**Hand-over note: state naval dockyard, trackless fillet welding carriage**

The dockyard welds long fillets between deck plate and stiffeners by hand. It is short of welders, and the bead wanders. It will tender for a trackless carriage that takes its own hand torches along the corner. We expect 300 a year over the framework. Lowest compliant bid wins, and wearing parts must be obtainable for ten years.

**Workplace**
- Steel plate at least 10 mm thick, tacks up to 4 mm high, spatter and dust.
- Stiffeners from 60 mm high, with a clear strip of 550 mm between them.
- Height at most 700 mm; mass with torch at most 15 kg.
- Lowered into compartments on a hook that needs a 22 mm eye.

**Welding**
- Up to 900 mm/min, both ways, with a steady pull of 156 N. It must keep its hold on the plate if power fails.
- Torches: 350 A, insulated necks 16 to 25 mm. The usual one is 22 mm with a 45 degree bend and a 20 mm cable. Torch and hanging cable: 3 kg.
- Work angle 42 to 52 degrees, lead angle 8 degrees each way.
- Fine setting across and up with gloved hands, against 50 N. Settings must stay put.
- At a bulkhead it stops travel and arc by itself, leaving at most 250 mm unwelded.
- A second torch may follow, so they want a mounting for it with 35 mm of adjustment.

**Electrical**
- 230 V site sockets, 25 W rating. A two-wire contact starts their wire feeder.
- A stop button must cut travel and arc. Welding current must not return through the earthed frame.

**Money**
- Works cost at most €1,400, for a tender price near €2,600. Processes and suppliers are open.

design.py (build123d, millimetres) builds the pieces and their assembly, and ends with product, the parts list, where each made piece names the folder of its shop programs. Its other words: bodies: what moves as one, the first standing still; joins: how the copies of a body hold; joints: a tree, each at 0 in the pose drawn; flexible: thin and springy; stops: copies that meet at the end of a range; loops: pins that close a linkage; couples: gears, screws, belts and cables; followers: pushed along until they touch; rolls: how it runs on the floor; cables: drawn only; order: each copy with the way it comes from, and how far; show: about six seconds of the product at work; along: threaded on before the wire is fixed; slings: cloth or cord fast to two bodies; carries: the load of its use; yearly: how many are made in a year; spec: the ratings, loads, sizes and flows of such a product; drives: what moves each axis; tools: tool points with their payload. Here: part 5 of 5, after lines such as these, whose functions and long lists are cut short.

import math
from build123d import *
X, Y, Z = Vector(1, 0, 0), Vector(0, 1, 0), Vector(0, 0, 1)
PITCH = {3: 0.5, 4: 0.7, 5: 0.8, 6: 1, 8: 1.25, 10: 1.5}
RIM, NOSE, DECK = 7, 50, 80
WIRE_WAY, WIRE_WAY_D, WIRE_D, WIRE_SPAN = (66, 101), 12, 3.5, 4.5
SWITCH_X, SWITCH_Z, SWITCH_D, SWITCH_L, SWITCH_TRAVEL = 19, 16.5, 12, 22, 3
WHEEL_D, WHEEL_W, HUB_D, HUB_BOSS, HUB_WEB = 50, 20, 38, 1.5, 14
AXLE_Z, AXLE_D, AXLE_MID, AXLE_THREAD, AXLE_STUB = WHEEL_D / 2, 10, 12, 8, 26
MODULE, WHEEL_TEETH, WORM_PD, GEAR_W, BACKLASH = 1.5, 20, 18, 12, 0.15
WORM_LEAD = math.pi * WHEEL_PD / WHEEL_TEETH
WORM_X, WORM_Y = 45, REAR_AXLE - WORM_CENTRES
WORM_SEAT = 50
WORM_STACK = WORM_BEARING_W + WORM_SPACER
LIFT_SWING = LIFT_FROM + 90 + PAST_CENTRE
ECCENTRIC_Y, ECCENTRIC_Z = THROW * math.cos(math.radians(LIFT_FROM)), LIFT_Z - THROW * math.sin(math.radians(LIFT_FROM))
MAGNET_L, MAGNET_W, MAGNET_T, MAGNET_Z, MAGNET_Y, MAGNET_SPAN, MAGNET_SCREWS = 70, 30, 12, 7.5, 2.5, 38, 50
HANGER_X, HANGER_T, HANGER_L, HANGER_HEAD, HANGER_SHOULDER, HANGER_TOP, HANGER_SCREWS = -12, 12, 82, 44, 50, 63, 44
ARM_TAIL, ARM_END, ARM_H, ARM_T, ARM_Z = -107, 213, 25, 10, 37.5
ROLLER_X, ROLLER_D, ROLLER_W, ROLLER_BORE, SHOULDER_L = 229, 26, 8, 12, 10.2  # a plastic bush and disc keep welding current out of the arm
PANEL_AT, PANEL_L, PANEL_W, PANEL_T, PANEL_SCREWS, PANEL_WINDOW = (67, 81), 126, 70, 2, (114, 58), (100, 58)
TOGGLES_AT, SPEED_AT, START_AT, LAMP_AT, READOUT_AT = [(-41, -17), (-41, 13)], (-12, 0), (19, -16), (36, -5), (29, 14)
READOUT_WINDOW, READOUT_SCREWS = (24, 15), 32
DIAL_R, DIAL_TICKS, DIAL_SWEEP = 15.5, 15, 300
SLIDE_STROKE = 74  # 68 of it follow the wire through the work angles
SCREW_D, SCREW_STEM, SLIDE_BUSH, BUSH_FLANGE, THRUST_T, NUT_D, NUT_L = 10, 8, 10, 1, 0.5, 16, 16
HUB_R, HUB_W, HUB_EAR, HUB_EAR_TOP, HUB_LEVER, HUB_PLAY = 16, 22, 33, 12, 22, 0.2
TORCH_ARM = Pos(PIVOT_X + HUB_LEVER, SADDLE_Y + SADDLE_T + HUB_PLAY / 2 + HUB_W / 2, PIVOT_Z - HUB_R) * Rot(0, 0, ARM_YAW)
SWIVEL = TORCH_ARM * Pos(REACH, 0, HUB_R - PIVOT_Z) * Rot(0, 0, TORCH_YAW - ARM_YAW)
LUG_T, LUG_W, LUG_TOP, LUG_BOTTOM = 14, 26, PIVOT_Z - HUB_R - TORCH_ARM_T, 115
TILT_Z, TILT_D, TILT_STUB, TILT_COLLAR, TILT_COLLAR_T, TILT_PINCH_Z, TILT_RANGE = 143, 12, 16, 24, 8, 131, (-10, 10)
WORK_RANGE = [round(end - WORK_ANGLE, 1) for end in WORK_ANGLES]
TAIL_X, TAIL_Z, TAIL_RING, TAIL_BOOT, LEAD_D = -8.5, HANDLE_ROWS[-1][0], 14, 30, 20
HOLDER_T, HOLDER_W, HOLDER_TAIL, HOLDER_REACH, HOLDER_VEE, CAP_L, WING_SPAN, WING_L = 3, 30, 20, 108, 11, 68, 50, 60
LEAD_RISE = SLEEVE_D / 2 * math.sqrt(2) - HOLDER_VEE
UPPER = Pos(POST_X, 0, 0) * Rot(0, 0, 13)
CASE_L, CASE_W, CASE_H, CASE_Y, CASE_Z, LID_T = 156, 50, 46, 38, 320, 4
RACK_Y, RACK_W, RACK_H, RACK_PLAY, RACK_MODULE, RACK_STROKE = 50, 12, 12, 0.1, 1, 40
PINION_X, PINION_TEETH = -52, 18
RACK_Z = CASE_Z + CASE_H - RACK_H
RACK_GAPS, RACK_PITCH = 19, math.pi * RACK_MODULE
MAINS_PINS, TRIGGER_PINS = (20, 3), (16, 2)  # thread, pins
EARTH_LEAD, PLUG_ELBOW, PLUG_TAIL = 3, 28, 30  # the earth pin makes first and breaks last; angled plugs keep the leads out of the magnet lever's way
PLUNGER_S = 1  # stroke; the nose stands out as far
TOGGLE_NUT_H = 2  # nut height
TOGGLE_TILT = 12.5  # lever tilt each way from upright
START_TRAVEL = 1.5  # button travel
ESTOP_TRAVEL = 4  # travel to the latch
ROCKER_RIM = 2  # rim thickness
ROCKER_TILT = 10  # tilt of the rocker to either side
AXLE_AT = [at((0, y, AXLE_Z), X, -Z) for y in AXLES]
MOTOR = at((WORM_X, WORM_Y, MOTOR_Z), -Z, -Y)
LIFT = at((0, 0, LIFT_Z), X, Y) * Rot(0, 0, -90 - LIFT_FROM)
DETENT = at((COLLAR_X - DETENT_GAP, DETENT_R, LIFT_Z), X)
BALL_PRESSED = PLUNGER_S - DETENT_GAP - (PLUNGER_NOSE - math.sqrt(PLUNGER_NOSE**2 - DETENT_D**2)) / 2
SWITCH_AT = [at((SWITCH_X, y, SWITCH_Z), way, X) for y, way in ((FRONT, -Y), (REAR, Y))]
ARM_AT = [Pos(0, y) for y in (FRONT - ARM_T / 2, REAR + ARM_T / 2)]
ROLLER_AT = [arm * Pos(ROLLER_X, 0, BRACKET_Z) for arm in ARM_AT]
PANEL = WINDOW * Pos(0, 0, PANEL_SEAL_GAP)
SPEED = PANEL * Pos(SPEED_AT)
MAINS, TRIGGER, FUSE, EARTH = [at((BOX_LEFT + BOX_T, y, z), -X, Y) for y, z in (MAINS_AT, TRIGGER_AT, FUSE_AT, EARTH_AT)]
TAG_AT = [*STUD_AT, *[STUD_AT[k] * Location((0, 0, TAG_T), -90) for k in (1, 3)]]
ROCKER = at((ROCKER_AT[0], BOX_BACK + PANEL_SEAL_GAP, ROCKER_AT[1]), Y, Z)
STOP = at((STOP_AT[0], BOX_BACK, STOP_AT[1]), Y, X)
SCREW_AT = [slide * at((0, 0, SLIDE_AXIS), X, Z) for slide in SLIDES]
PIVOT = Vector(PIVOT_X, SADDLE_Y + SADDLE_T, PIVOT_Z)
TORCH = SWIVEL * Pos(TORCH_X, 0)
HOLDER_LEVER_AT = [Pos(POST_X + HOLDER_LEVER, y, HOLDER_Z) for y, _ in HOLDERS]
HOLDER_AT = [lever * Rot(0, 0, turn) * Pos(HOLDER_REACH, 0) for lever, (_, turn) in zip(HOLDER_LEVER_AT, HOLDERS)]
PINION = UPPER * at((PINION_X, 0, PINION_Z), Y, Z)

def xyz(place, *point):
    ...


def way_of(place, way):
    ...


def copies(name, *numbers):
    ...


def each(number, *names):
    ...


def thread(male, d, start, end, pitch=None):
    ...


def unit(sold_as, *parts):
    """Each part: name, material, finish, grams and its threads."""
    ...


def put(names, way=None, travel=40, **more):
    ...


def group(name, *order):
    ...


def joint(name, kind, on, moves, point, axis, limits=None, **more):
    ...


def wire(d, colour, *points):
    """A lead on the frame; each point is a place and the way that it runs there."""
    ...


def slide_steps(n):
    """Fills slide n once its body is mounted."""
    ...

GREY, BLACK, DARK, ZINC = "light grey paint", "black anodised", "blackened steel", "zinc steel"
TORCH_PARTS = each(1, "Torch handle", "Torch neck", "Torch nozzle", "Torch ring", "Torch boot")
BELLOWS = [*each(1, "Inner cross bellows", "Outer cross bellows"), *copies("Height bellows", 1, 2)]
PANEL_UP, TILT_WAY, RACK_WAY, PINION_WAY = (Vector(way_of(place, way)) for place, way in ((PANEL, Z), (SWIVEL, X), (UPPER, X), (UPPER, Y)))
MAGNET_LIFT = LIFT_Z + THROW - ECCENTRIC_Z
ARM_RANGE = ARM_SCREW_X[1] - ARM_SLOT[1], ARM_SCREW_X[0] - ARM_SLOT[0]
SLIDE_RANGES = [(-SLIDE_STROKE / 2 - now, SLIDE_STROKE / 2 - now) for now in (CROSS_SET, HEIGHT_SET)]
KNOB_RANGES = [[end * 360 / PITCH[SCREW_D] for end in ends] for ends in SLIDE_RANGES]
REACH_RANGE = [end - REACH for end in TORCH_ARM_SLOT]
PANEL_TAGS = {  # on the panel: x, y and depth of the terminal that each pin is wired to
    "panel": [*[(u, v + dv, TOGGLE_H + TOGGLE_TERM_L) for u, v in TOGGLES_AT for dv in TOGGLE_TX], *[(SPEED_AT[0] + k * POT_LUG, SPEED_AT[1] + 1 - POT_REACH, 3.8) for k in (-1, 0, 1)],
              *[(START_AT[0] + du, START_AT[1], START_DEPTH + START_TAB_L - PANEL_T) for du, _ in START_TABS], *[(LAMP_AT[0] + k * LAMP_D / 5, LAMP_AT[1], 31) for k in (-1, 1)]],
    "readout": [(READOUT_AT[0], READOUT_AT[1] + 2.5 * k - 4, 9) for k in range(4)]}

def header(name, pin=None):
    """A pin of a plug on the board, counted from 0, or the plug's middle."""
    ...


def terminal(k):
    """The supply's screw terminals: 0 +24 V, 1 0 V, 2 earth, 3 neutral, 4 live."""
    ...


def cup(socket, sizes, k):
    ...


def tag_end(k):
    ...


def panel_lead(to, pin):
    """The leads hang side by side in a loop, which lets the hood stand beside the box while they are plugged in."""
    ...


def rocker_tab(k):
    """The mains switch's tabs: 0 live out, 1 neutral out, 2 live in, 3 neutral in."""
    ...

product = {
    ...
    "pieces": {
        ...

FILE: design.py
        **{name: {"bought": f"polyurethane seam sealant, {grams} g", "material": "polyurethane rubber", "finish": GREY, "grams": grams} for name, grams in (("Hood sealant", 2.3), ("Base sealant", 2.2), ("Corner sealant", 0.6))},
        **unit("sealed mains rocker with lamp and gasket, cut-out 19.4 x 22, 2-pole, 6 A, 230 V, IP65",
               ("Mains switch", "pa66", "black plastic", 5.2), ("Mains rocker", "pc", "green plastic", 1.8), ("Mains switch gasket", "silicone", "black rubber", 0.15)),
        **unit("crimp ring terminal M4, bare, 0.5-1.5 mm2", ("Earth tag", "copper", "tin", 0.6)),
        **unit("emergency stop button 16 mm, 30 mm head, twist release, 1 NC", ("Emergency stop", "pa6", "black plastic", 5, thread(True, 16, -9.5, -0.5, 1)), ("Emergency stop head", "pa6", "red plastic", 6),
               ("Emergency stop nut", "pa6", "grey plastic", 1.5, thread(False, 16, -5.9, -2, 1)), ("Emergency stop contacts", "pa6", "grey plastic", 5)),
        **unit("miniature lever switch on-off-on, M6 bush and nut, 250 V 3 A", ("Toggle switch", "brass", "nickel", 3.5, thread(True, 6, 0.5, 9, 0.75)),
               ("Toggle switch lever", "brass", "chrome", 0.9), ("Toggle switch nut", "brass", "nickel", 0.4, thread(False, 6, 0, TOGGLE_NUT_H, 0.75))),
        **unit("rotary potentiometer 16 mm, 10k linear, D shaft 20, M7", ("Potentiometer", "zinc steel", ZINC, 6.5, thread(True, 7, 1, 7, 0.75)), ("Potentiometer shaft", "aluminium", "aluminium", 1.6),
               ("Potentiometer nut", "brass", "nickel", 0.8, thread(False, 7, 2, 4.5, 0.75))),
        **unit("control knob with set screw, 25 x 17, 6 mm shaft, aluminium", ("Speed knob", "aluminium", BLACK, 19.4, thread(False, 3, (0, -3, 6.5), (0, -8, 6.5))),
               ("Speed knob screw", "steel", DARK, 0.21, thread(True, 3, (0, -3, 6.5), (0, -8, 6.5)))),
        **unit("panel push button 12 mm, momentary, raised, 2 A", ("Start switch", "stainless steel 304", "stainless steel", 5, thread(True, 12, -12, 0, 0.75)), ("Start button", "stainless steel 304", "stainless steel", 0.8),
               ("Start switch nut", "brass", "nickel", 1.1, thread(False, 12, -5, -2, 0.75))),
        **unit("panel indicator lamp 8 mm, LED, 24 V DC, red", ("Lamp bezel", "brass", "nickel", 4.1, thread(True, 8, -16, 0, 0.75)), ("Lamp lens", "pc", "red plastic", 0.06),
               ("Lamp nut", "brass", "nickel", 0.6, thread(False, 8, -4, -2, 0.75)), ("Lamp leads", "copper in pvc", "black plastic", 0.42)),
        **unit("3-digit LED display module 38 x 20, 5 V 20 mA, two-wire serial", ("Readout", "pc", "#5a1418 plastic", 8,
               *[thread(False, 3, (side * READOUT_SCREWS / 2, 0, 0), (side * READOUT_SCREWS / 2, 0, -7)) for side in (-1, 1)])),
    },
    "bodies": {
        "frame": ["Chassis-1"],
        **{name: [*each(n, "Axle", "Axle spacer", "Sprocket", "Drive pin"), *[c for k in (n, n + 2) for c in each(k, "Axle bearing inner", "Wheel key", "Wheel hub", "Tyre", "Wheel washer", "Wheel nut")], *more]
           for name, n, more in (("front axle", 1, []), ("rear axle", 2, ["Worm wheel-1", "Gear pin-1"]))},
        "worm": [*each(1, "Worm", "Journal shim", "Circlip", "Coupling disc", "Motor shaft"), *[c for k in (1, 2) for c in each(k, "Worm bearing inner", "Coupling hub", "Worm set screw")]],
        "magnet lever": [*each(1, "Lift shaft", "Lift clip", "Eccentric", "Detent collar", "Magnet lever", "Magnet lever washer", "Magnet lever screw", "Lever grip", "Grip screw", "Collar pin"), "Drive pin-3"],
        "magnet": [*each(1, "Magnet hanger", "Pole plate", "Magnet cage", "Magnet", "South magnet"), *copies("Pole screw", 1, 2), *copies("Cage screw", 1, 2), *copies("Magnet screw", 1, 2, 3, 4)],
        "detent ball": ["Plunger ball-1"],
        **{f"guide arm {n}": each(n, "Guide arm", "Roller bracket", "Roller bracket washer", "Roller bracket screw", "Roller pin", "Roller washer", "Roller nut") for n in (1, 2)},
        **{f"roller {n}": each(n, "Guide roller", "Roller bush", "Roller disc") for n in (1, 2)},
        **{f"end plunger {n}": [f"End switch plunger-{n}"] for n in (1, 2)},
        **{f"toggle {n}": [f"Toggle switch lever-{n}"] for n in (1, 2)},
        "speed knob": each(1, "Potentiometer shaft", "Speed knob", "Speed knob screw"),
        "start button": ["Start button-1"],
        "stop button": ["Emergency stop head-1"],
        "rocker": ["Mains rocker-1"],
        "cross screw": each(1, "Lead screw", "Slide knob", "Knob pin"),
        "cross carriage": [*each(1, "Slide block", "Slide nut", "Slide bracket"), *copies("Rod bush", 1, 2, 3, 4), *copies("Bracket screw", *range(1, 8)), "Slide body-2", *copies("Height bellows", 1, 2),
                           *[c for k in (3, 4) for c in each(k, "Slide end", "Slide bush", "Thrust washer", "Guide rod")], *copies("Slide end screw", *range(9, 17))],
        "height screw": each(2, "Lead screw", "Slide knob", "Knob pin"),
        "height carriage": [*each(2, "Slide block", "Slide nut"), *each(1, "Saddle", "Pivot pin", "Pivot washer", "Pivot screw", "Angle stop pin"), *copies("Saddle screw", 1, 2, 3, 4),
                            *copies("Rod bush", 5, 6, 7, 8)],
        "torch arm": [*each(1, "Angle hub", "Torch arm", "Hub screw", "Lever washer", "Angle lever stud", "Angle lever"), *copies("Hub dowel", 1, 2)],
        "swivel": [*each(1, "Swivel lug", "Tilt pinch screw", "Swivel lever stud", "Swivel lever"), "Lever washer-2"],
        "torch": [*each(1, "Clamp jaw", "Tilt pin", "Tilt clip", "Clamp cap", "Jaw screw", "Wing screw sleeve", "Clamp wing screw"), "Drive pin-4", "Angle stop pin-2",
                  *copies("Insulating pad", 1, 2, 3, 4), *TORCH_PARTS],
        **{f"holder {n}": [*each(n, "Cable holder", "Cable cap"), *copies("Holder nut", 2 * n - 1, 2 * n), *copies("Wing screw", 2 * n - 1, 2 * n), *more] for n, more in ((1, ["Lead sleeve-1"]), (2, []))},
        "pinion": ["Pinion-1", "Rack knob-1", "Knob pin-3"],
        "rack": ["Rack-1"],
    },
    "joins": [
        *[[c, "Chassis-1", "press"] for c in (*copies("Axle bearing outer", 1, 2, 3, 4), *copies("Lift bush", 1, 2), *copies("Magnet guide pin", 1, 2), "Lift stop pin-1", "Cable bush-1")],
        *[[f"Axle bearing inner-{k}", f"Axle-{2 - k % 2}", "press"] for k in range(1, 5)],
        *[[f"Worm bearing inner-{k}", "Worm-1", "press"] for k in (1, 2)],
        *[[f"Tyre-{k}", f"Wheel hub-{k}", "overmould"] for k in range(1, 5)],
        *[[f"Slide bush-{k}", f"Slide end-{k}", "press"] for k in range(1, 5)],
        *[[f"Roller bush-{k}", f"Guide roller-{k}", "press"] for k in (1, 2)],
        *[[c, "Box base-1", "press"] for c in (*copies("Hood nut", 1, 2), *copies("Standoff", 1, 2, 3, 4), *copies("Earth stud", 1, 4), *copies("Rest stud", 1, 2))],
        *[[c, "Box hood-1", "press"] for c in (*copies("Hood nut", 3, 4), *copies("Panel nut", 1, 2, 3, 4), "Earth stud-2")], ["Earth stud-3", "Panel-1", "press"],
        *[[f"Holder nut-{k}", f"Cable holder-{(k + 1) // 2}", "press"] for k in range(1, 5)],
        *[[f"Drive pin-{k}", c, "press"] for k, c in enumerate(("Axle-1", "Axle-2", "Lift shaft-1", "Tilt pin-1"), 1)], ["Collar pin-1", "Lift shaft-1", "press"],
        ["Gear pin-1", "Axle-2", "press"], ["Gear case bush-1", "Gear case-1", "press"], ["Gear seal-1", "Gear case-1", "press"], ["Post key-1", "Post-1", "press"],
        *[[f"Rod bush-{k}", f"Slide block-{(k + 3) // 4}", "press"] for k in range(1, 9)], *[[c, "Torch arm-1", "press"] for c in copies("Hub dowel", 1, 2)],
        *[[name, c, "glue"] for k, name in enumerate(BELLOWS, 1) for c in (f"Slide end-{k}", f"Slide block-{(k + 1) // 2}")],
        *[[c, "Box hood-1", "glue"] for c in each(1, "Hood seal", "Hood sealant")], *[[c, "Box base-1", "glue"] for c in each(1, "Base sealant", "Corner sealant")],
        ["Mains switch-1", "Box base-1", "snap"],
        *[[f"Knob pin-{k}", c, "press"] for k, c in enumerate(("Lead screw-1", "Lead screw-2", "Pinion-1"), 1)],
        ["Pivot pin-1", "Saddle-1", "press"], ["Angle stop pin-1", "Saddle-1", "press"], ["Angle stop pin-2", "Tilt pin-1", "press"],
        ["Lamp lens-1", "Lamp bezel-1", "glue"],  # as sold
        *[[f"Insulating pad-{k}", "Clamp jaw-1" if k < 3 else "Clamp cap-1", "glue"] for k in range(1, 5)],
        *[[c, "Post-1", "solder"] for c in ("Post plug-1", "Foot plug-1", "Cross arm-1")],  # silver-brazed by torch
        ["Post-1", "Chassis-1", "glue"],  # retaining compound fills the play; the socket takes bending, the key twist and the screw the lift
        ["Tilt pin-1", "Clamp jaw-1", "glue"],  # retaining compound fills the play; the cross pin carries the torque
        ["Post clamp-1", "Post-1", "clamp"], *[[f"Holder block-{k}", "Cross arm-1", "clamp"] for k in (1, 2)],  # loosened, they slide and turn there
    ],
    "joints": [
        joint("travel", "hinge", "frame", "rear axle", AXLE_AT[1].position, X),
        joint("front wheels", "hinge", "frame", "front axle", AXLE_AT[0].position, X),
        joint("worm", "hinge", "frame", "worm", (WORM_X, WORM_Y, WORM_SEAT + WORM_STACK), Z),
        joint("magnet lever", "hinge", "frame", "magnet lever", LIFT.position, X, (0, LIFT_SWING), holds_by=["Plunger ball-1", "Detent collar-1"]),
        joint("magnet lift", "slide", "frame", "magnet", (HANGER_X, MAGNET_Y, ECCENTRIC_Z), Z, (0, MAGNET_LIFT)),
        joint("detent", "slide", "frame", "detent ball", DETENT.position, -X, (0, PLUNGER_S - BALL_PRESSED)),
        *[joint(f"guide arm {n}", "slide", "frame", f"guide arm {n}", xyz(p, 0, 0, ARM_Z), X, ARM_RANGE, holds_by=[f"Arm washer-{2 * n}", f"Guide arm-{n}"]) for n, p in enumerate(ARM_AT, 1)],
        *[joint(f"roller {n}", "hinge", f"guide arm {n}", f"roller {n}", xyz(p, 0, 0, -SHOULDER_L / 2), Z) for n, p in enumerate(ROLLER_AT, 1)],
        *[joint(f"end switch {n}", "slide", "frame", f"end plunger {n}", p.position, way_of(p, -Z), (0, SWITCH_TRAVEL)) for n, p in enumerate(SWITCH_AT, 1)],
        *[joint(name, "hinge", "frame", f"toggle {n}", xyz(PANEL, *TOGGLES_AT[n - 1], 6.9), way_of(PANEL, X), (-TOGGLE_TILT, TOGGLE_TILT)) for n, name in enumerate(("direction switch", "weld switch"), 1)],
        joint("speed", "hinge", "frame", "speed knob", SPEED.position, -PANEL_UP, (-DIAL_SWEEP / 2, DIAL_SWEEP / 2)),
        joint("start", "slide", "frame", "start button", xyz(PANEL, *START_AT, PANEL_T), -PANEL_UP, (0, START_TRAVEL)),
        joint("stop", "slide", "frame", "stop button", STOP.position, -Y, (0, ESTOP_TRAVEL)),
        joint("mains switch", "hinge", "frame", "rocker", xyz(ROCKER, 0, 0, ROCKER_RIM / 2), X, (-2 * ROCKER_TILT, 0)),
        # The lead screws rise 3 degrees, and lock themselves in their nuts.
        joint("cross knob", "hinge", "frame", "cross screw", SCREW_AT[0].position, X, KNOB_RANGES[0], holds_by=each(1, "Slide nut", "Lead screw")),
        joint("cross slide", "slide", "frame", "cross carriage", SCREW_AT[0].position, -X, SLIDE_RANGES[0]),
        # The plate limits the torch: the height slide is wound up for the steep work angles, and goes right down at the flattest.
        joint("height knob", "hinge", "cross carriage", "height screw", SCREW_AT[1].position, -Z, KNOB_RANGES[1], holds_by=each(2, "Slide nut", "Lead screw"), after={"work angle": WORK_RANGE[0]}),
        joint("height slide", "slide", "cross carriage", "height carriage", SCREW_AT[1].position, Z, SLIDE_RANGES[1]),
        joint("work angle", "hinge", "height carriage", "torch arm", PIVOT + Y * HUB_W / 2, Y, WORK_RANGE, holds_by=["Angle hub-1", "Pivot pin-1"],
              after={"height knob": KNOB_RANGES[1][1]}),
        joint("reach", "slide", "torch arm", "swivel", xyz(SWIVEL, 0, 0, LUG_TOP), way_of(TORCH_ARM, X), REACH_RANGE, holds_by=["Swivel lug-1", "Torch arm-1"]),
        joint("lead angle", "hinge", "swivel", "torch", xyz(SWIVEL, 0, 0, TILT_Z), TILT_WAY, TILT_RANGE, holds_by=["Swivel lug-1", "Tilt pin-1"]),
        joint("holder 1", "hinge", "frame", "holder 1", HOLDER_LEVER_AT[0].position, Z, (-40, 137), holds_by=["Lever washer-3", "Cable holder-1"]),
        joint("holder 2", "hinge", "frame", "holder 2", HOLDER_LEVER_AT[1].position, Z, (-157, 7), holds_by=["Lever washer-4", "Cable holder-2"]),
        joint("rack knob", "hinge", "frame", "pinion", xyz(PINION, 0, 0, CASE_Y), PINION_WAY, [end * RACK_STROKE / 2 * 360 / (RACK_PITCH * PINION_TEETH) for end in (-1, 1)]),
        joint("upper slide", "slide", "frame", "rack", xyz(UPPER, 0, RACK_Y, RACK_Z + RACK_H / 2), RACK_WAY, (-RACK_STROKE / 2, RACK_STROKE / 2), holds_by=["Rack lock screw-1", "Rack-1"]),
    ],
    "stops": [
        *[{"joint": "magnet lever", "at": end, "between": ["Detent collar-1", "Lift stop pin-1"]} for end in (0, LIFT_SWING)],
        *[{"joint": name, "at": end, "between": [f"Slide block-{n}", f"Thrust washer-{2 * n - 1 + k}"]} for n, name in enumerate(("cross slide", "height slide"), 1) for k, end in enumerate(SLIDE_RANGES[n - 1])],
        *[{"joint": f"guide arm {n}", "at": end, "between": [f"Guide arm-{n}", f"Arm screw-{2 * n - k}"]} for n in (1, 2) for k, end in enumerate(ARM_RANGE)],
        *[{"joint": "work angle", "at": end, "between": ["Angle hub-1", "Angle stop pin-1"]} for end in WORK_RANGE],
        *[{"joint": "reach", "at": end, "between": ["Swivel lever stud-1", "Torch arm-1"]} for end in REACH_RANGE],
        *[{"joint": "lead angle", "at": end, "between": ["Angle stop pin-2", "Swivel lug-1"]} for end in TILT_RANGE],
        *[{"joint": "upper slide", "at": end * RACK_STROKE / 2, "between": ["Rack-1", f"Drag screw-{n}"]} for n, end in ((1, 1), (2, -1))],
    ],
    "loops": [{"between": ["magnet", "magnet lever"], "type": "slot", "at": [HANGER_X, ECCENTRIC_Y, ECCENTRIC_Z], "axis": list(X), "along": list(Y)}],
    "couples": [
        {"follows": "worm", "drive": "travel", "ratio": WHEEL_TEETH, "between": ["Worm-1", "Worm wheel-1"]},
        {"follows": "front wheels", "drive": "travel", "between": ["Sprocket-1", "Sprocket-2"], "belt": "Chain-1"},
        *[{"follows": f"{name} slide", "drive": f"{name} knob", "ratio": PITCH[SCREW_D] / 360, "between": each(n, "Slide nut", "Lead screw")} for n, name in enumerate(("cross", "height"), 1)],
        {"follows": "upper slide", "drive": "rack knob", "ratio": RACK_PITCH * PINION_TEETH / 360, "between": ["Rack-1", "Pinion-1"]},
    ],
    "followers": [{"joint": "detent", "between": ["Plunger ball-1", "Detent collar-1"], "toward": -1}],
    "slings": [*[[c, "frame", "cross carriage"] for c in BELLOWS[:2]], *[[c, "cross carriage", "height carriage"] for c in BELLOWS[2:]]],
    "rolls": {"along": list(-Y), "wheels": [["front wheels", "Tyre-1"], ["travel", "Tyre-2"], ["front wheels", "Tyre-3"], ["travel", "Tyre-4"]], "driven_by": "travel"},
    # The motor's 130 rpm through the 20:1 worm gives 1,021 mm/min. The greased worm passes 40%: 3.9 N m (157 N) takes 0.5 N m of the motor, and the bridge's limit of 1 A gives 8 N m.
    "drives": [{"joint": "travel", "by": ["Motor gearbox-1", "Motor shaft-1"], "rated": 3.9, "peak": 8, "speed": 130 * 6 / WHEEL_TEETH}],
    "tools": [{"on": "Clamp jaw-1", "at": xyz(TORCH, 0, 0, TILT_Z), "payload_kg": 3}],
    "carries": [{"on": ["Cable holder-1"], "newtons": 20}, {"on": ["Clamp jaw-1"], "newtons": 10}],
    # Mains, 100 to 240 V, 0.35 A: plug and inlet; live through the fuse, then live and neutral through the two-pole switch to the supply. Fuse and switch take insulated push-on receptacles.
    # Earth, 1.5 mm2, one lead to each crimped ring: from the inlet to a stud of its own; from the floor's stud to supply and hood, and on to the panel. The earth screw bonds the chassis. All seats are bare metal.
    # 24 V, 1.1 A: from the supply through the emergency stop to the board's J1, so the stop cuts both the motor and the trigger relay.
    # 5 V, 40 mA: regulator U1 on the board, for controller U2, encoder, potentiometer and readout.
    # Motor, 1 A at most: bridge U3 (DRV8871), J2. Its Hall encoder: two inputs of U2, J2, in the same six-core lead. The worm is its brake.
    # Direction switch, weld switch, start button, potentiometer: inputs of U2, J3. Lamp: 24 V, J3. Readout: two outputs of U2, J4.
    # End switches: inputs of U2, J5. Torch trigger: contact of relay K1, J6, socket and plug, to the wire feeder. Each of these leads has two cores.
    "cables": [
        {"d": LEAD_D, "finish": "black rubber", "through": [
            ["torch", xyz(TORCH, TAIL_X, 0, TAIL_Z + TAIL_RING + TAIL_BOOT), list(Z)], ["torch", [148, -86, 440], [0.62, -0.22, 0.75]], ["torch", [189, -112, 516], [0.02, -0.35, 0.93]],
            ["frame", [125, -158, 566], [-0.92, -0.38, 0.02]], ["holder 1", [28, -198, 556], [-0.94, -0.3, -0.15]],
            ["holder 1", xyz(HOLDER_AT[0], 0, HOLDER_W / 2, LEAD_RISE), way_of(HOLDER_AT[0], -Y)],
            ["holder 1", xyz(HOLDER_AT[0], 0, -HOLDER_W / 2, LEAD_RISE), way_of(HOLDER_AT[0], -Y)], ["frame", [-150, -203, 474], [-0.6, -0.05, -0.8]],
            ["frame", [-300, -255, 240], [-0.5, -0.3, -0.8]], ["frame", [-435, -420, 58], [-0.35, -0.8, -0.5]], ["frame", [-495, -620, LEAD_D / 2], [-0.3, -0.95, 0]]]},
        wire(8, "black", (xyz(MAINS, PLUG_TAIL, 0, PLUG_ELBOW), Y), ((-118, 138, 122), (-0.94, 0, -0.35)), ((-215, 110, 84), (-0.95, -0.25, -0.15)), ((-320, 86, 80), (-0.92, -0.38, -0.05)),
             ((-410, 35, 72), (-0.88, -0.35, -0.3)), ((-550, -45, 4), (-0.5, -0.85, 0))),
        wire(7, "black", (xyz(TRIGGER, PLUG_TAIL, 0, PLUG_ELBOW), Y), ((-100, 127, 88), (-0.72, -0.1, -0.7)), ((-128, 118, 46), (-0.5, -0.15, -0.85)), ((-160, 106, 14), (-0.7, -0.55, -0.4)), ((-222, 54, 4), (-0.6, -0.8, 0)),
             ((-268, -20, 3.5), (-0.65, -0.75, 0)), ((-353, -70, 3.5), (-0.96, -0.27, 0)), ((-480, -94, 3.5), (-0.99, -0.1, 0))),
        wire(2, "brown", (cup(MAINS, MAINS_PINS, 1), X), ((-6, 63, 118), -Z), (xyz(FUSE, 3, 0, -27), -X)),
        wire(2, "brown", (xyz(FUSE, -3, 0, -27), X), ((2, 56, 114), (0.2, 0.55, 0.8)), ((-10, 72, 152), (-0.5, 0.15, 0.85)), ((-39, 82, 196), (-0.3, 0.6, 0.75)), (rocker_tab(2), Y)),
        wire(2, "blue", (cup(MAINS, MAINS_PINS, 0), X), ((-17, 80, 156), Z), ((-28, 84, 197), (-0.25, 0.55, 0.8)), (rocker_tab(3), Y)),
        wire(2, "brown", (rocker_tab(0), -Y), ((-36, 87, 183), (0.55, 0, -0.85)), (terminal(4) + Vector(0, -9, 15), (0.4, 0.8, -0.4)), (terminal(4), -Z)),
        wire(2, "blue", (rocker_tab(1), -Y), ((-24, 89, 184), (0.55, 0, -0.85)), (terminal(3) + Vector(0, -7, 15), (0.3, 0.7, -0.6)), (terminal(3), -Z)),
        wire(2.8, "green", (cup(MAINS, MAINS_PINS, 2), X), ((-21, 67, 153), Z), ((-33, 56, 160), (-0.8, -0.55, -0.2)), (tag_end(0), -Z)),
        wire(2.8, "green", (tag_end(3), Y), ((8, 68, 100), Z), ((3, 80, 158), Z), (terminal(2) + Vector(0, -9, 15), Y), (terminal(2), -Z)),
        wire(2.8, "green", (tag_end(5), X), ((18, 38, 100), Z), ((-20, 30, 150), Z), ((-4, 30, 178), X), ((12, 30, 150), -Z), ((28, 30, 128), X), ((46, 30, 160), Z), ((42, 42, 232), (0, 0.6, 0.8)), (tag_end(1), Y)),
        wire(2.8, "green", (tag_end(4), way_of(TAG_AT[4], X)), ((66, 66, 243), -Y), ((40, 48, 240), way_of(PANEL, -X)), ((-4, 52, 231), (-0.9, 0.35, -0.2)), (tag_end(2), way_of(PANEL, -X))),
        wire(1.6, "red", (terminal(0), Z), ((9, 88, 173), -Y), ((10, 74, 178), (0, -0.75, 0.65)), ((4, 72, 187), (-0.9, 0.3, 0.3)), (xyz(STOP, 4.4, 6.7, -33), Y)),
        wire(1.6, "red", (xyz(STOP, 4.4, -6.7, -33), -Y), ((14, 77, 198), X), (header("supply", 0), Y)),
        wire(1.6, "black", (terminal(1), Z), ((10, 94, 178), X), ((25, 92, 186), (0.8, 0.4, 0.4)), (header("supply", 1), Y)),
        wire(WIRE_D, "black", (xyz(MOTOR, 0, -7.2, -115), Z), ((46, 70, 230), (-0.7, 0.7, 0)), ((32, 87, 200), -Z), (header("motor"), Y)),
        wire(WIRE_D, "white", (cup(TRIGGER, TRIGGER_PINS, 0), X), ((14, 81, 111), (0.95, 0.3, 0)), (header("trigger"), Y)),
        *[panel_lead(to, pin) for to, tags in PANEL_TAGS.items() for pin in range(len(tags))],
        wire(WIRE_D, "grey", (xyz(SWITCH_AT[0], 0, 0, -SWITCH_L - 5), Y), ((45, -106, 33), (0.8, 0.45, 0.35)), ((70, -78, 38), Y), ((70, -20, 64), Y), ((72, 76, 54), Y),
             *[((WIRE_WAY[0] + WIRE_SPAN / 2, WIRE_WAY[1], z), Z) for z in (DECK - 8, DECK + 4)], ((66, 96, 101), Z), (header("ends", 2.5), Y)),
        wire(WIRE_D, "grey", (xyz(SWITCH_AT[1], 0, 0, -SWITCH_L - 5), -Y), ((SWITCH_X, 84, 15), -Y), ((SWITCH_X, 68, 31), Z), ((26, 90, 54), (0.6, 0.7, 0.3)),
             *[((WIRE_WAY[0] - WIRE_SPAN / 2, WIRE_WAY[1], z), Z) for z in (DECK - 8, DECK + 4)], ((60, 96, 101), Z), (header("ends", 0.5), Y)),
    ],
    "order": [
        put("Chassis-1"),
        put(copies("Magnet guide pin", 1, 2), -Z, 70), put("Lift bush-1", -X), put(["Lift bush-2", "Lift stop pin-1"], X), put(["Ball plunger-1", "Plunger ball-1"], X),
        put(each(1, "End switch", "End switch plunger"), -Y), put(each(2, "End switch", "End switch plunger"), Y),

        group("post", put("Post-1"), put("Foot plug-1", -Z), put("Post plug-1", Z), put("Cross arm-1", -Y), put("Post clamp-1", -Z, 265), put("Pinch screw-1", -RACK_WAY), put("Post key-1", X)),
        put("@post", Z), put("Post screw-1", -Z, 75),
        group("hanger", put("Magnet hanger-1"), put("Eccentric-1", -X)), put("@hanger", -Z, 65),
        group("lift", put("Lift shaft-1"), put("Detent collar-1", X), put("Collar pin-1", way_of(LIFT, X))), put("@lift", X, 240),
        put("Drive pin-3", way_of(LIFT, X), 75), put("Lift clip-1", way_of(LIFT, -X)),
        *[put(each(n, "Axle bearing outer", "Axle bearing inner"), -X) for n in (1, 2)],
        group("gear case", put("Gear case-1"), put("Gear case bush-1", -X), put("Worm wheel-1", X), put("Gear seal-1", X), put("Grease plug-1", -Z)),
        put("@gear case", -Z, 45), put(copies("Axle", 1, 2), X, 200), put("Gear pin-1", -Z),
        *[put(each(n, "Axle bearing outer", "Axle bearing inner"), X) for n in (3, 4)],
        group("housing", put("Worm housing-1"), put("Spigot O-ring-1", -Z, 10)), put("@housing", Z, 45),
        group("worm", put("Worm-1"), put(each(1, "Worm bearing outer", "Worm bearing inner"), Z), put("Bearing spacer-1", Z), put(each(2, "Worm bearing outer", "Worm bearing inner"), Z),
              put("Journal shim-1", Z), put("Circlip-1", Z), put("Coupling hub-1", Z), put("Worm set screw-1", -Y), put("Coupling disc-1", Z)),
        put("@worm", Z, 92, lead=WORM_LEAD, at=[WORM_X, WORM_Y, AXLE_Z]), put("Bearing spacer-2", Z), put("Bearing spacer-3", Z), put("Housing shim-1", Z),
        group("motor", put(each(1, "Motor gearbox", "Motor", "Motor shaft")), put("Motor plate-1", -Z), put(copies("Motor screw", 1, 2, 3, 4), -Z), put("Coupling hub-2", -Z), put("Worm set screw-2", -Y)),
        put("@motor", Z), put(copies("Housing screw", 1, 2, 3, 4), Z, 155),
        group("pole", put("Pole plate-1"), put("Magnet cage-1", -Z), put(copies("Cage screw", 1, 2), Z)), put("@pole", -Z), put(copies("Pole screw", 1, 2), -Z),
        put("Magnet-1", -Z), put(copies("Magnet screw", 1, 3), -Z), put("South magnet-1", -Z), put(copies("Magnet screw", 2, 4), -Z),
        put("Bottom plate-1", -Z), *[put(copies("Bottom screw", 2 * n - 1, 2 * n), way) for n, way in enumerate((-X, X, -Y, Y), 1)],
        put(copies("Axle spacer", 1, 2), -X, 65), put(copies("Chain case pillar", 1, 2), -X), put(copies("Sprocket", 1, 2), -X, 45), put(copies("Drive pin", 1, 2), -Z), put("Chain-1", in_place="opened"),
        group("chain case", put("Chain case-1"), put("Chain shoe-1", X), put("Shoe washer-1", -X), put("Shoe screw-1", -X)), put("@chain case", -X, 100), put(copies("Chain case screw", 1, 2), -X),
        put(copies("Wheel key", 1, 2, 3, 4), -Z),
        *[step for n, way in enumerate((-X, -X, X, X), 1) for step in (
            group(f"wheel {n}", put(f"Wheel hub-{n}"), put(f"Tyre-{n}", way)), put(f"@wheel {n}", way), put(f"Wheel washer-{n}", way), put(f"Wheel nut-{n}", way))],
        put("Chain guard-1", path=[[0, 0, 1.3], [-100, 0, 0]]), put(copies("Cover screw", 1, 2), -X, 80), put("Heat shield-1", Z, 80), put(copies("Cover screw", 3, 4), X, 45),
        group("lever", put("Magnet lever-1"), put("Lever grip-1", -X), put("Grip screw-1", X)), put("@lever", -X), put("Magnet lever washer-1", -X), put("Magnet lever screw-1", -X),
        group("box", put("Box base-1"), put(copies("Hood nut", 1, 2), -X, 10), put(copies("Standoff", 1, 2, 3, 4), Y), put("Earth stud-1", -X), put(["Earth stud-4", *copies("Rest stud", 1, 2)], -Z),
              put(each(1, "Base sealant", "Corner sealant"), in_place="poured"), put("Supply rest-1", Z, 180), put(each(1, "Power supply", "Terminal cover"), Z, 160),
              put(copies("Supply washer", 1, 2), Y), put(copies("Supply screw", 1, 2), Y), put(copies("Rest nut", 1, 2), Z), *[put(c, Z) for c in ("Earth tag-4", "Earth tag-6", "Earth washer-4", "Earth nut-4")],
              *[put(c, X, 15) for c in each(1, "Earth tag", "Earth washer", "Earth nut")], put("Fuse holder-1", -X), put("Fuse holder nut-1", X),
              put(each(1, "Mains socket", "Trigger socket"), X), put(each(1, "Mains socket nut", "Trigger socket nut"), -X), put(each(1, "Mains switch", "Mains rocker", "Mains switch gasket"), Y),
              put(each(1, "Emergency stop", "Emergency stop head"), Y), put("Emergency stop nut-1", -Y), put("Emergency stop contacts-1", -Y),
              put("Controller board-1", -Y, 95), put(copies("Board screw", 1, 2, 3, 4), -Y, 95)),
        put("@box", path=[[0, 0, 155], [0, 110, 0]]), put(copies("Box screw", 1, 2, 3), Z, 180), put("Cable bush-1", path=[[0, 0, 12], [6, -5, 0], [0, 0, 170]]),
        put("Earth washer-5", Z, 180), put("Earth screw-1", Z, 180),
        group("panel", put("Panel-1"), put("Earth stud-3", PANEL_UP), *[put(c, -PANEL_UP, 15) for c in each(3, "Earth tag", "Earth washer", "Earth nut")],
              *[put(each(n, "Toggle switch", "Toggle switch lever"), -PANEL_UP) for n in (1, 2)], put(copies("Toggle switch nut", 1, 2), PANEL_UP),
              put(each(1, "Potentiometer", "Potentiometer shaft"), -PANEL_UP), put("Potentiometer nut-1", PANEL_UP), put(each(1, "Speed knob", "Speed knob screw"), PANEL_UP),
              put(each(1, "Start switch", "Start button"), PANEL_UP), put("Start switch nut-1", -PANEL_UP),
              put(each(1, "Lamp bezel", "Lamp lens", "Lamp leads"), PANEL_UP), put("Lamp nut-1", -PANEL_UP),
              put("Readout-1", -PANEL_UP), put(copies("Readout screw", 1, 2), PANEL_UP)),
        group("hood", put("Box hood-1"), put(copies("Hood nut", 3, 4), X, 10), put(copies("Panel nut", 1, 2, 3, 4), -PANEL_UP, 10), put("Earth stud-2", PANEL_UP),
              put("Hood sealant-1", in_place="poured"), put("Hood seal-1", Y, 110), *[put(c, -PANEL_UP, 15) for c in ("Earth tag-2", "Earth tag-5", "Earth washer-2", "Earth nut-2")],
              put("Panel gasket-1", PANEL_UP), put("@panel", PANEL_UP), put(copies("Panel screw", 1, 2, 3, 4), PANEL_UP)),
        put("@hood", (0.9, 0, 0.4), 190), put(copies("Hood screw", 1, 2), X), put(copies("Hood screw", 3, 4), -X),
        *[step for n, way in ((1, -Y), (2, Y)) for step in (
            group(f"roller {n}", put(f"Guide roller-{n}"), put(f"Roller bush-{n}", -Z), put(f"Roller pin-{n}", -Z), put(f"Roller disc-{n}", Z)),
            group(f"arm {n}", put(f"Guide arm-{n}"), put(f"Roller bracket-{n}", X), put(f"Roller bracket washer-{n}", X), put(f"Roller bracket screw-{n}", X),
                  put(f"@roller {n}", -Z), put(f"Roller washer-{n}", Z), put(f"Roller nut-{n}", Z)),
            put(f"@arm {n}", way), put(copies("Arm washer", 2 * n - 1, 2 * n), way), put(copies("Arm screw", 2 * n - 1, 2 * n), way))],
        put("Slide body-1", Z), put(copies("Slide foot screw", 1, 2, 3), -Y, 50), *slide_steps(1),
        group("saddle", put("Saddle-1"), put("Angle stop pin-1", Y), put("Angle hub-1", Y), put("Pivot pin-1", Y), put("Pivot washer-1", -Y), put("Pivot screw-1", -Y)),
        group("torch arm", put("Torch arm-1"), put(copies("Hub dowel", 1, 2), Z)),
        group("height slide", put("Slide body-2"), *slide_steps(2), put("Slide bracket-1", -Y), put(copies("Bracket screw", 5, 6, 7), -Y),
              put("@saddle", Y), put(copies("Saddle screw", 1, 2, 3, 4), Y), put("@torch arm", -Z, 10), put("Hub screw-1", -Z)),
        put("@height slide", -Y, 90), put(copies("Bracket screw", 1, 2, 3, 4), -Y),
        put("Lever washer-1", Z), put(each(1, "Angle lever stud", "Angle lever"), Z, 45),
        group("swivel", put("Clamp jaw-1"), put(copies("Insulating pad", 1, 2), TILT_WAY), put("Tilt pin-1", -TILT_WAY), put("Drive pin-4", Z), put("Angle stop pin-2", -TILT_WAY),
              put("Swivel lug-1", -TILT_WAY), put("Tilt clip-1", way_of(SWIVEL, Y)), put("Tilt pinch screw-1", way_of(SWIVEL, -Y))),
        put("@swivel", way_of(TORCH_ARM, X), 60), put("Lever washer-2", Z), put(each(1, "Swivel lever stud", "Swivel lever"), Z),
        group("rack case", put("Rack case-1"), put("Pinion-1", PINION_WAY, 70), put("Rack knob-1", -PINION_WAY), put("Knob pin-3", Z)),
        put("@rack case", Z, 100), put(copies("Case screw", 1, 2), Z, 60), put("Rack-1", Z), put("Rack lid-1", Z), put([*copies("Lid screw", 1, 2, 3), *copies("Drag screw", 1, 2)], Z),
        put("Rack lock screw-1", PINION_WAY),
        *[step for n in (2, 1) for step in (
            put(f"Holder block-{n}", -Y, 110), put(f"Holder pinch screw-{n}", -Z), group(f"holder {n}", put(f"Cable holder-{n}"), put(copies("Holder nut", 2 * n - 1, 2 * n), -Z)),
            put(f"@holder {n}", Z), put(f"Lever washer-{n + 2}", Z), put(each(n, "Holder lever stud", "Holder lever"), Z))],
        put("Lead sleeve-1", Z), put(copies("Cable cap", 1, 2), Z), put(copies("Wing screw", 1, 2, 3, 4), Z, 65),
        group("eye", put("Eye bolt-1"), put("Eye bolt nut-1", -Z)), put("@eye", Z),
        put(TORCH_PARTS, TILT_WAY, 60), group("cap", put("Clamp cap-1"), put(copies("Insulating pad", 3, 4), -TILT_WAY)), put("@cap", TILT_WAY),
        put("Jaw screw-1", TILT_WAY, 85), put("Wing screw sleeve-1", TILT_WAY), put("Clamp wing screw-1", TILT_WAY, 65),
        put(each(1, "Mains plug", "Mains plug ring"), -X), put(each(1, "Trigger plug", "Trigger plug ring"), -X),
    ],
    "show": [
        {"move": {"height knob": 5760, "cross knob": -4800, "magnet lever": LIFT_SWING, "guide arm 1": -20, "guide arm 2": -20}, "seconds": 1.2},
        {"move": {"work angle": 5, "lead angle": 8, "rack knob": 120, "holder 2": -25}, "seconds": 0.8},
        {"move": {"work angle": 0, "lead angle": -5, "guide arm 1": 0, "guide arm 2": 0, "rack knob": 0, "holder 2": 0}, "seconds": 0.8},
        {"move": {"height knob": 0, "cross knob": 0, "magnet lever": 0, "speed": 60}, "seconds": 1.2},
        {"move": {"travel": 720, **{f"roller {n}": 720 * WHEEL_D / ROLLER_D for n in (1, 2)}}, "seconds": 3, "steady": True},
    ],
    "spec": {"grams": 11400,  # an estimate: 10.8 kg for the carriage and 0.6 for the torch
             "volts": 230, "watts": 25,
             "work": [{"drive": f"{name} knob", "by": "hand", "out": f"{name} slide", "travel": SLIDE_STROKE, "newtons": 50} for name in ("cross", "height")],
             "loads": [{"joint": "travel", "newton_metres": 3.9}]},
}
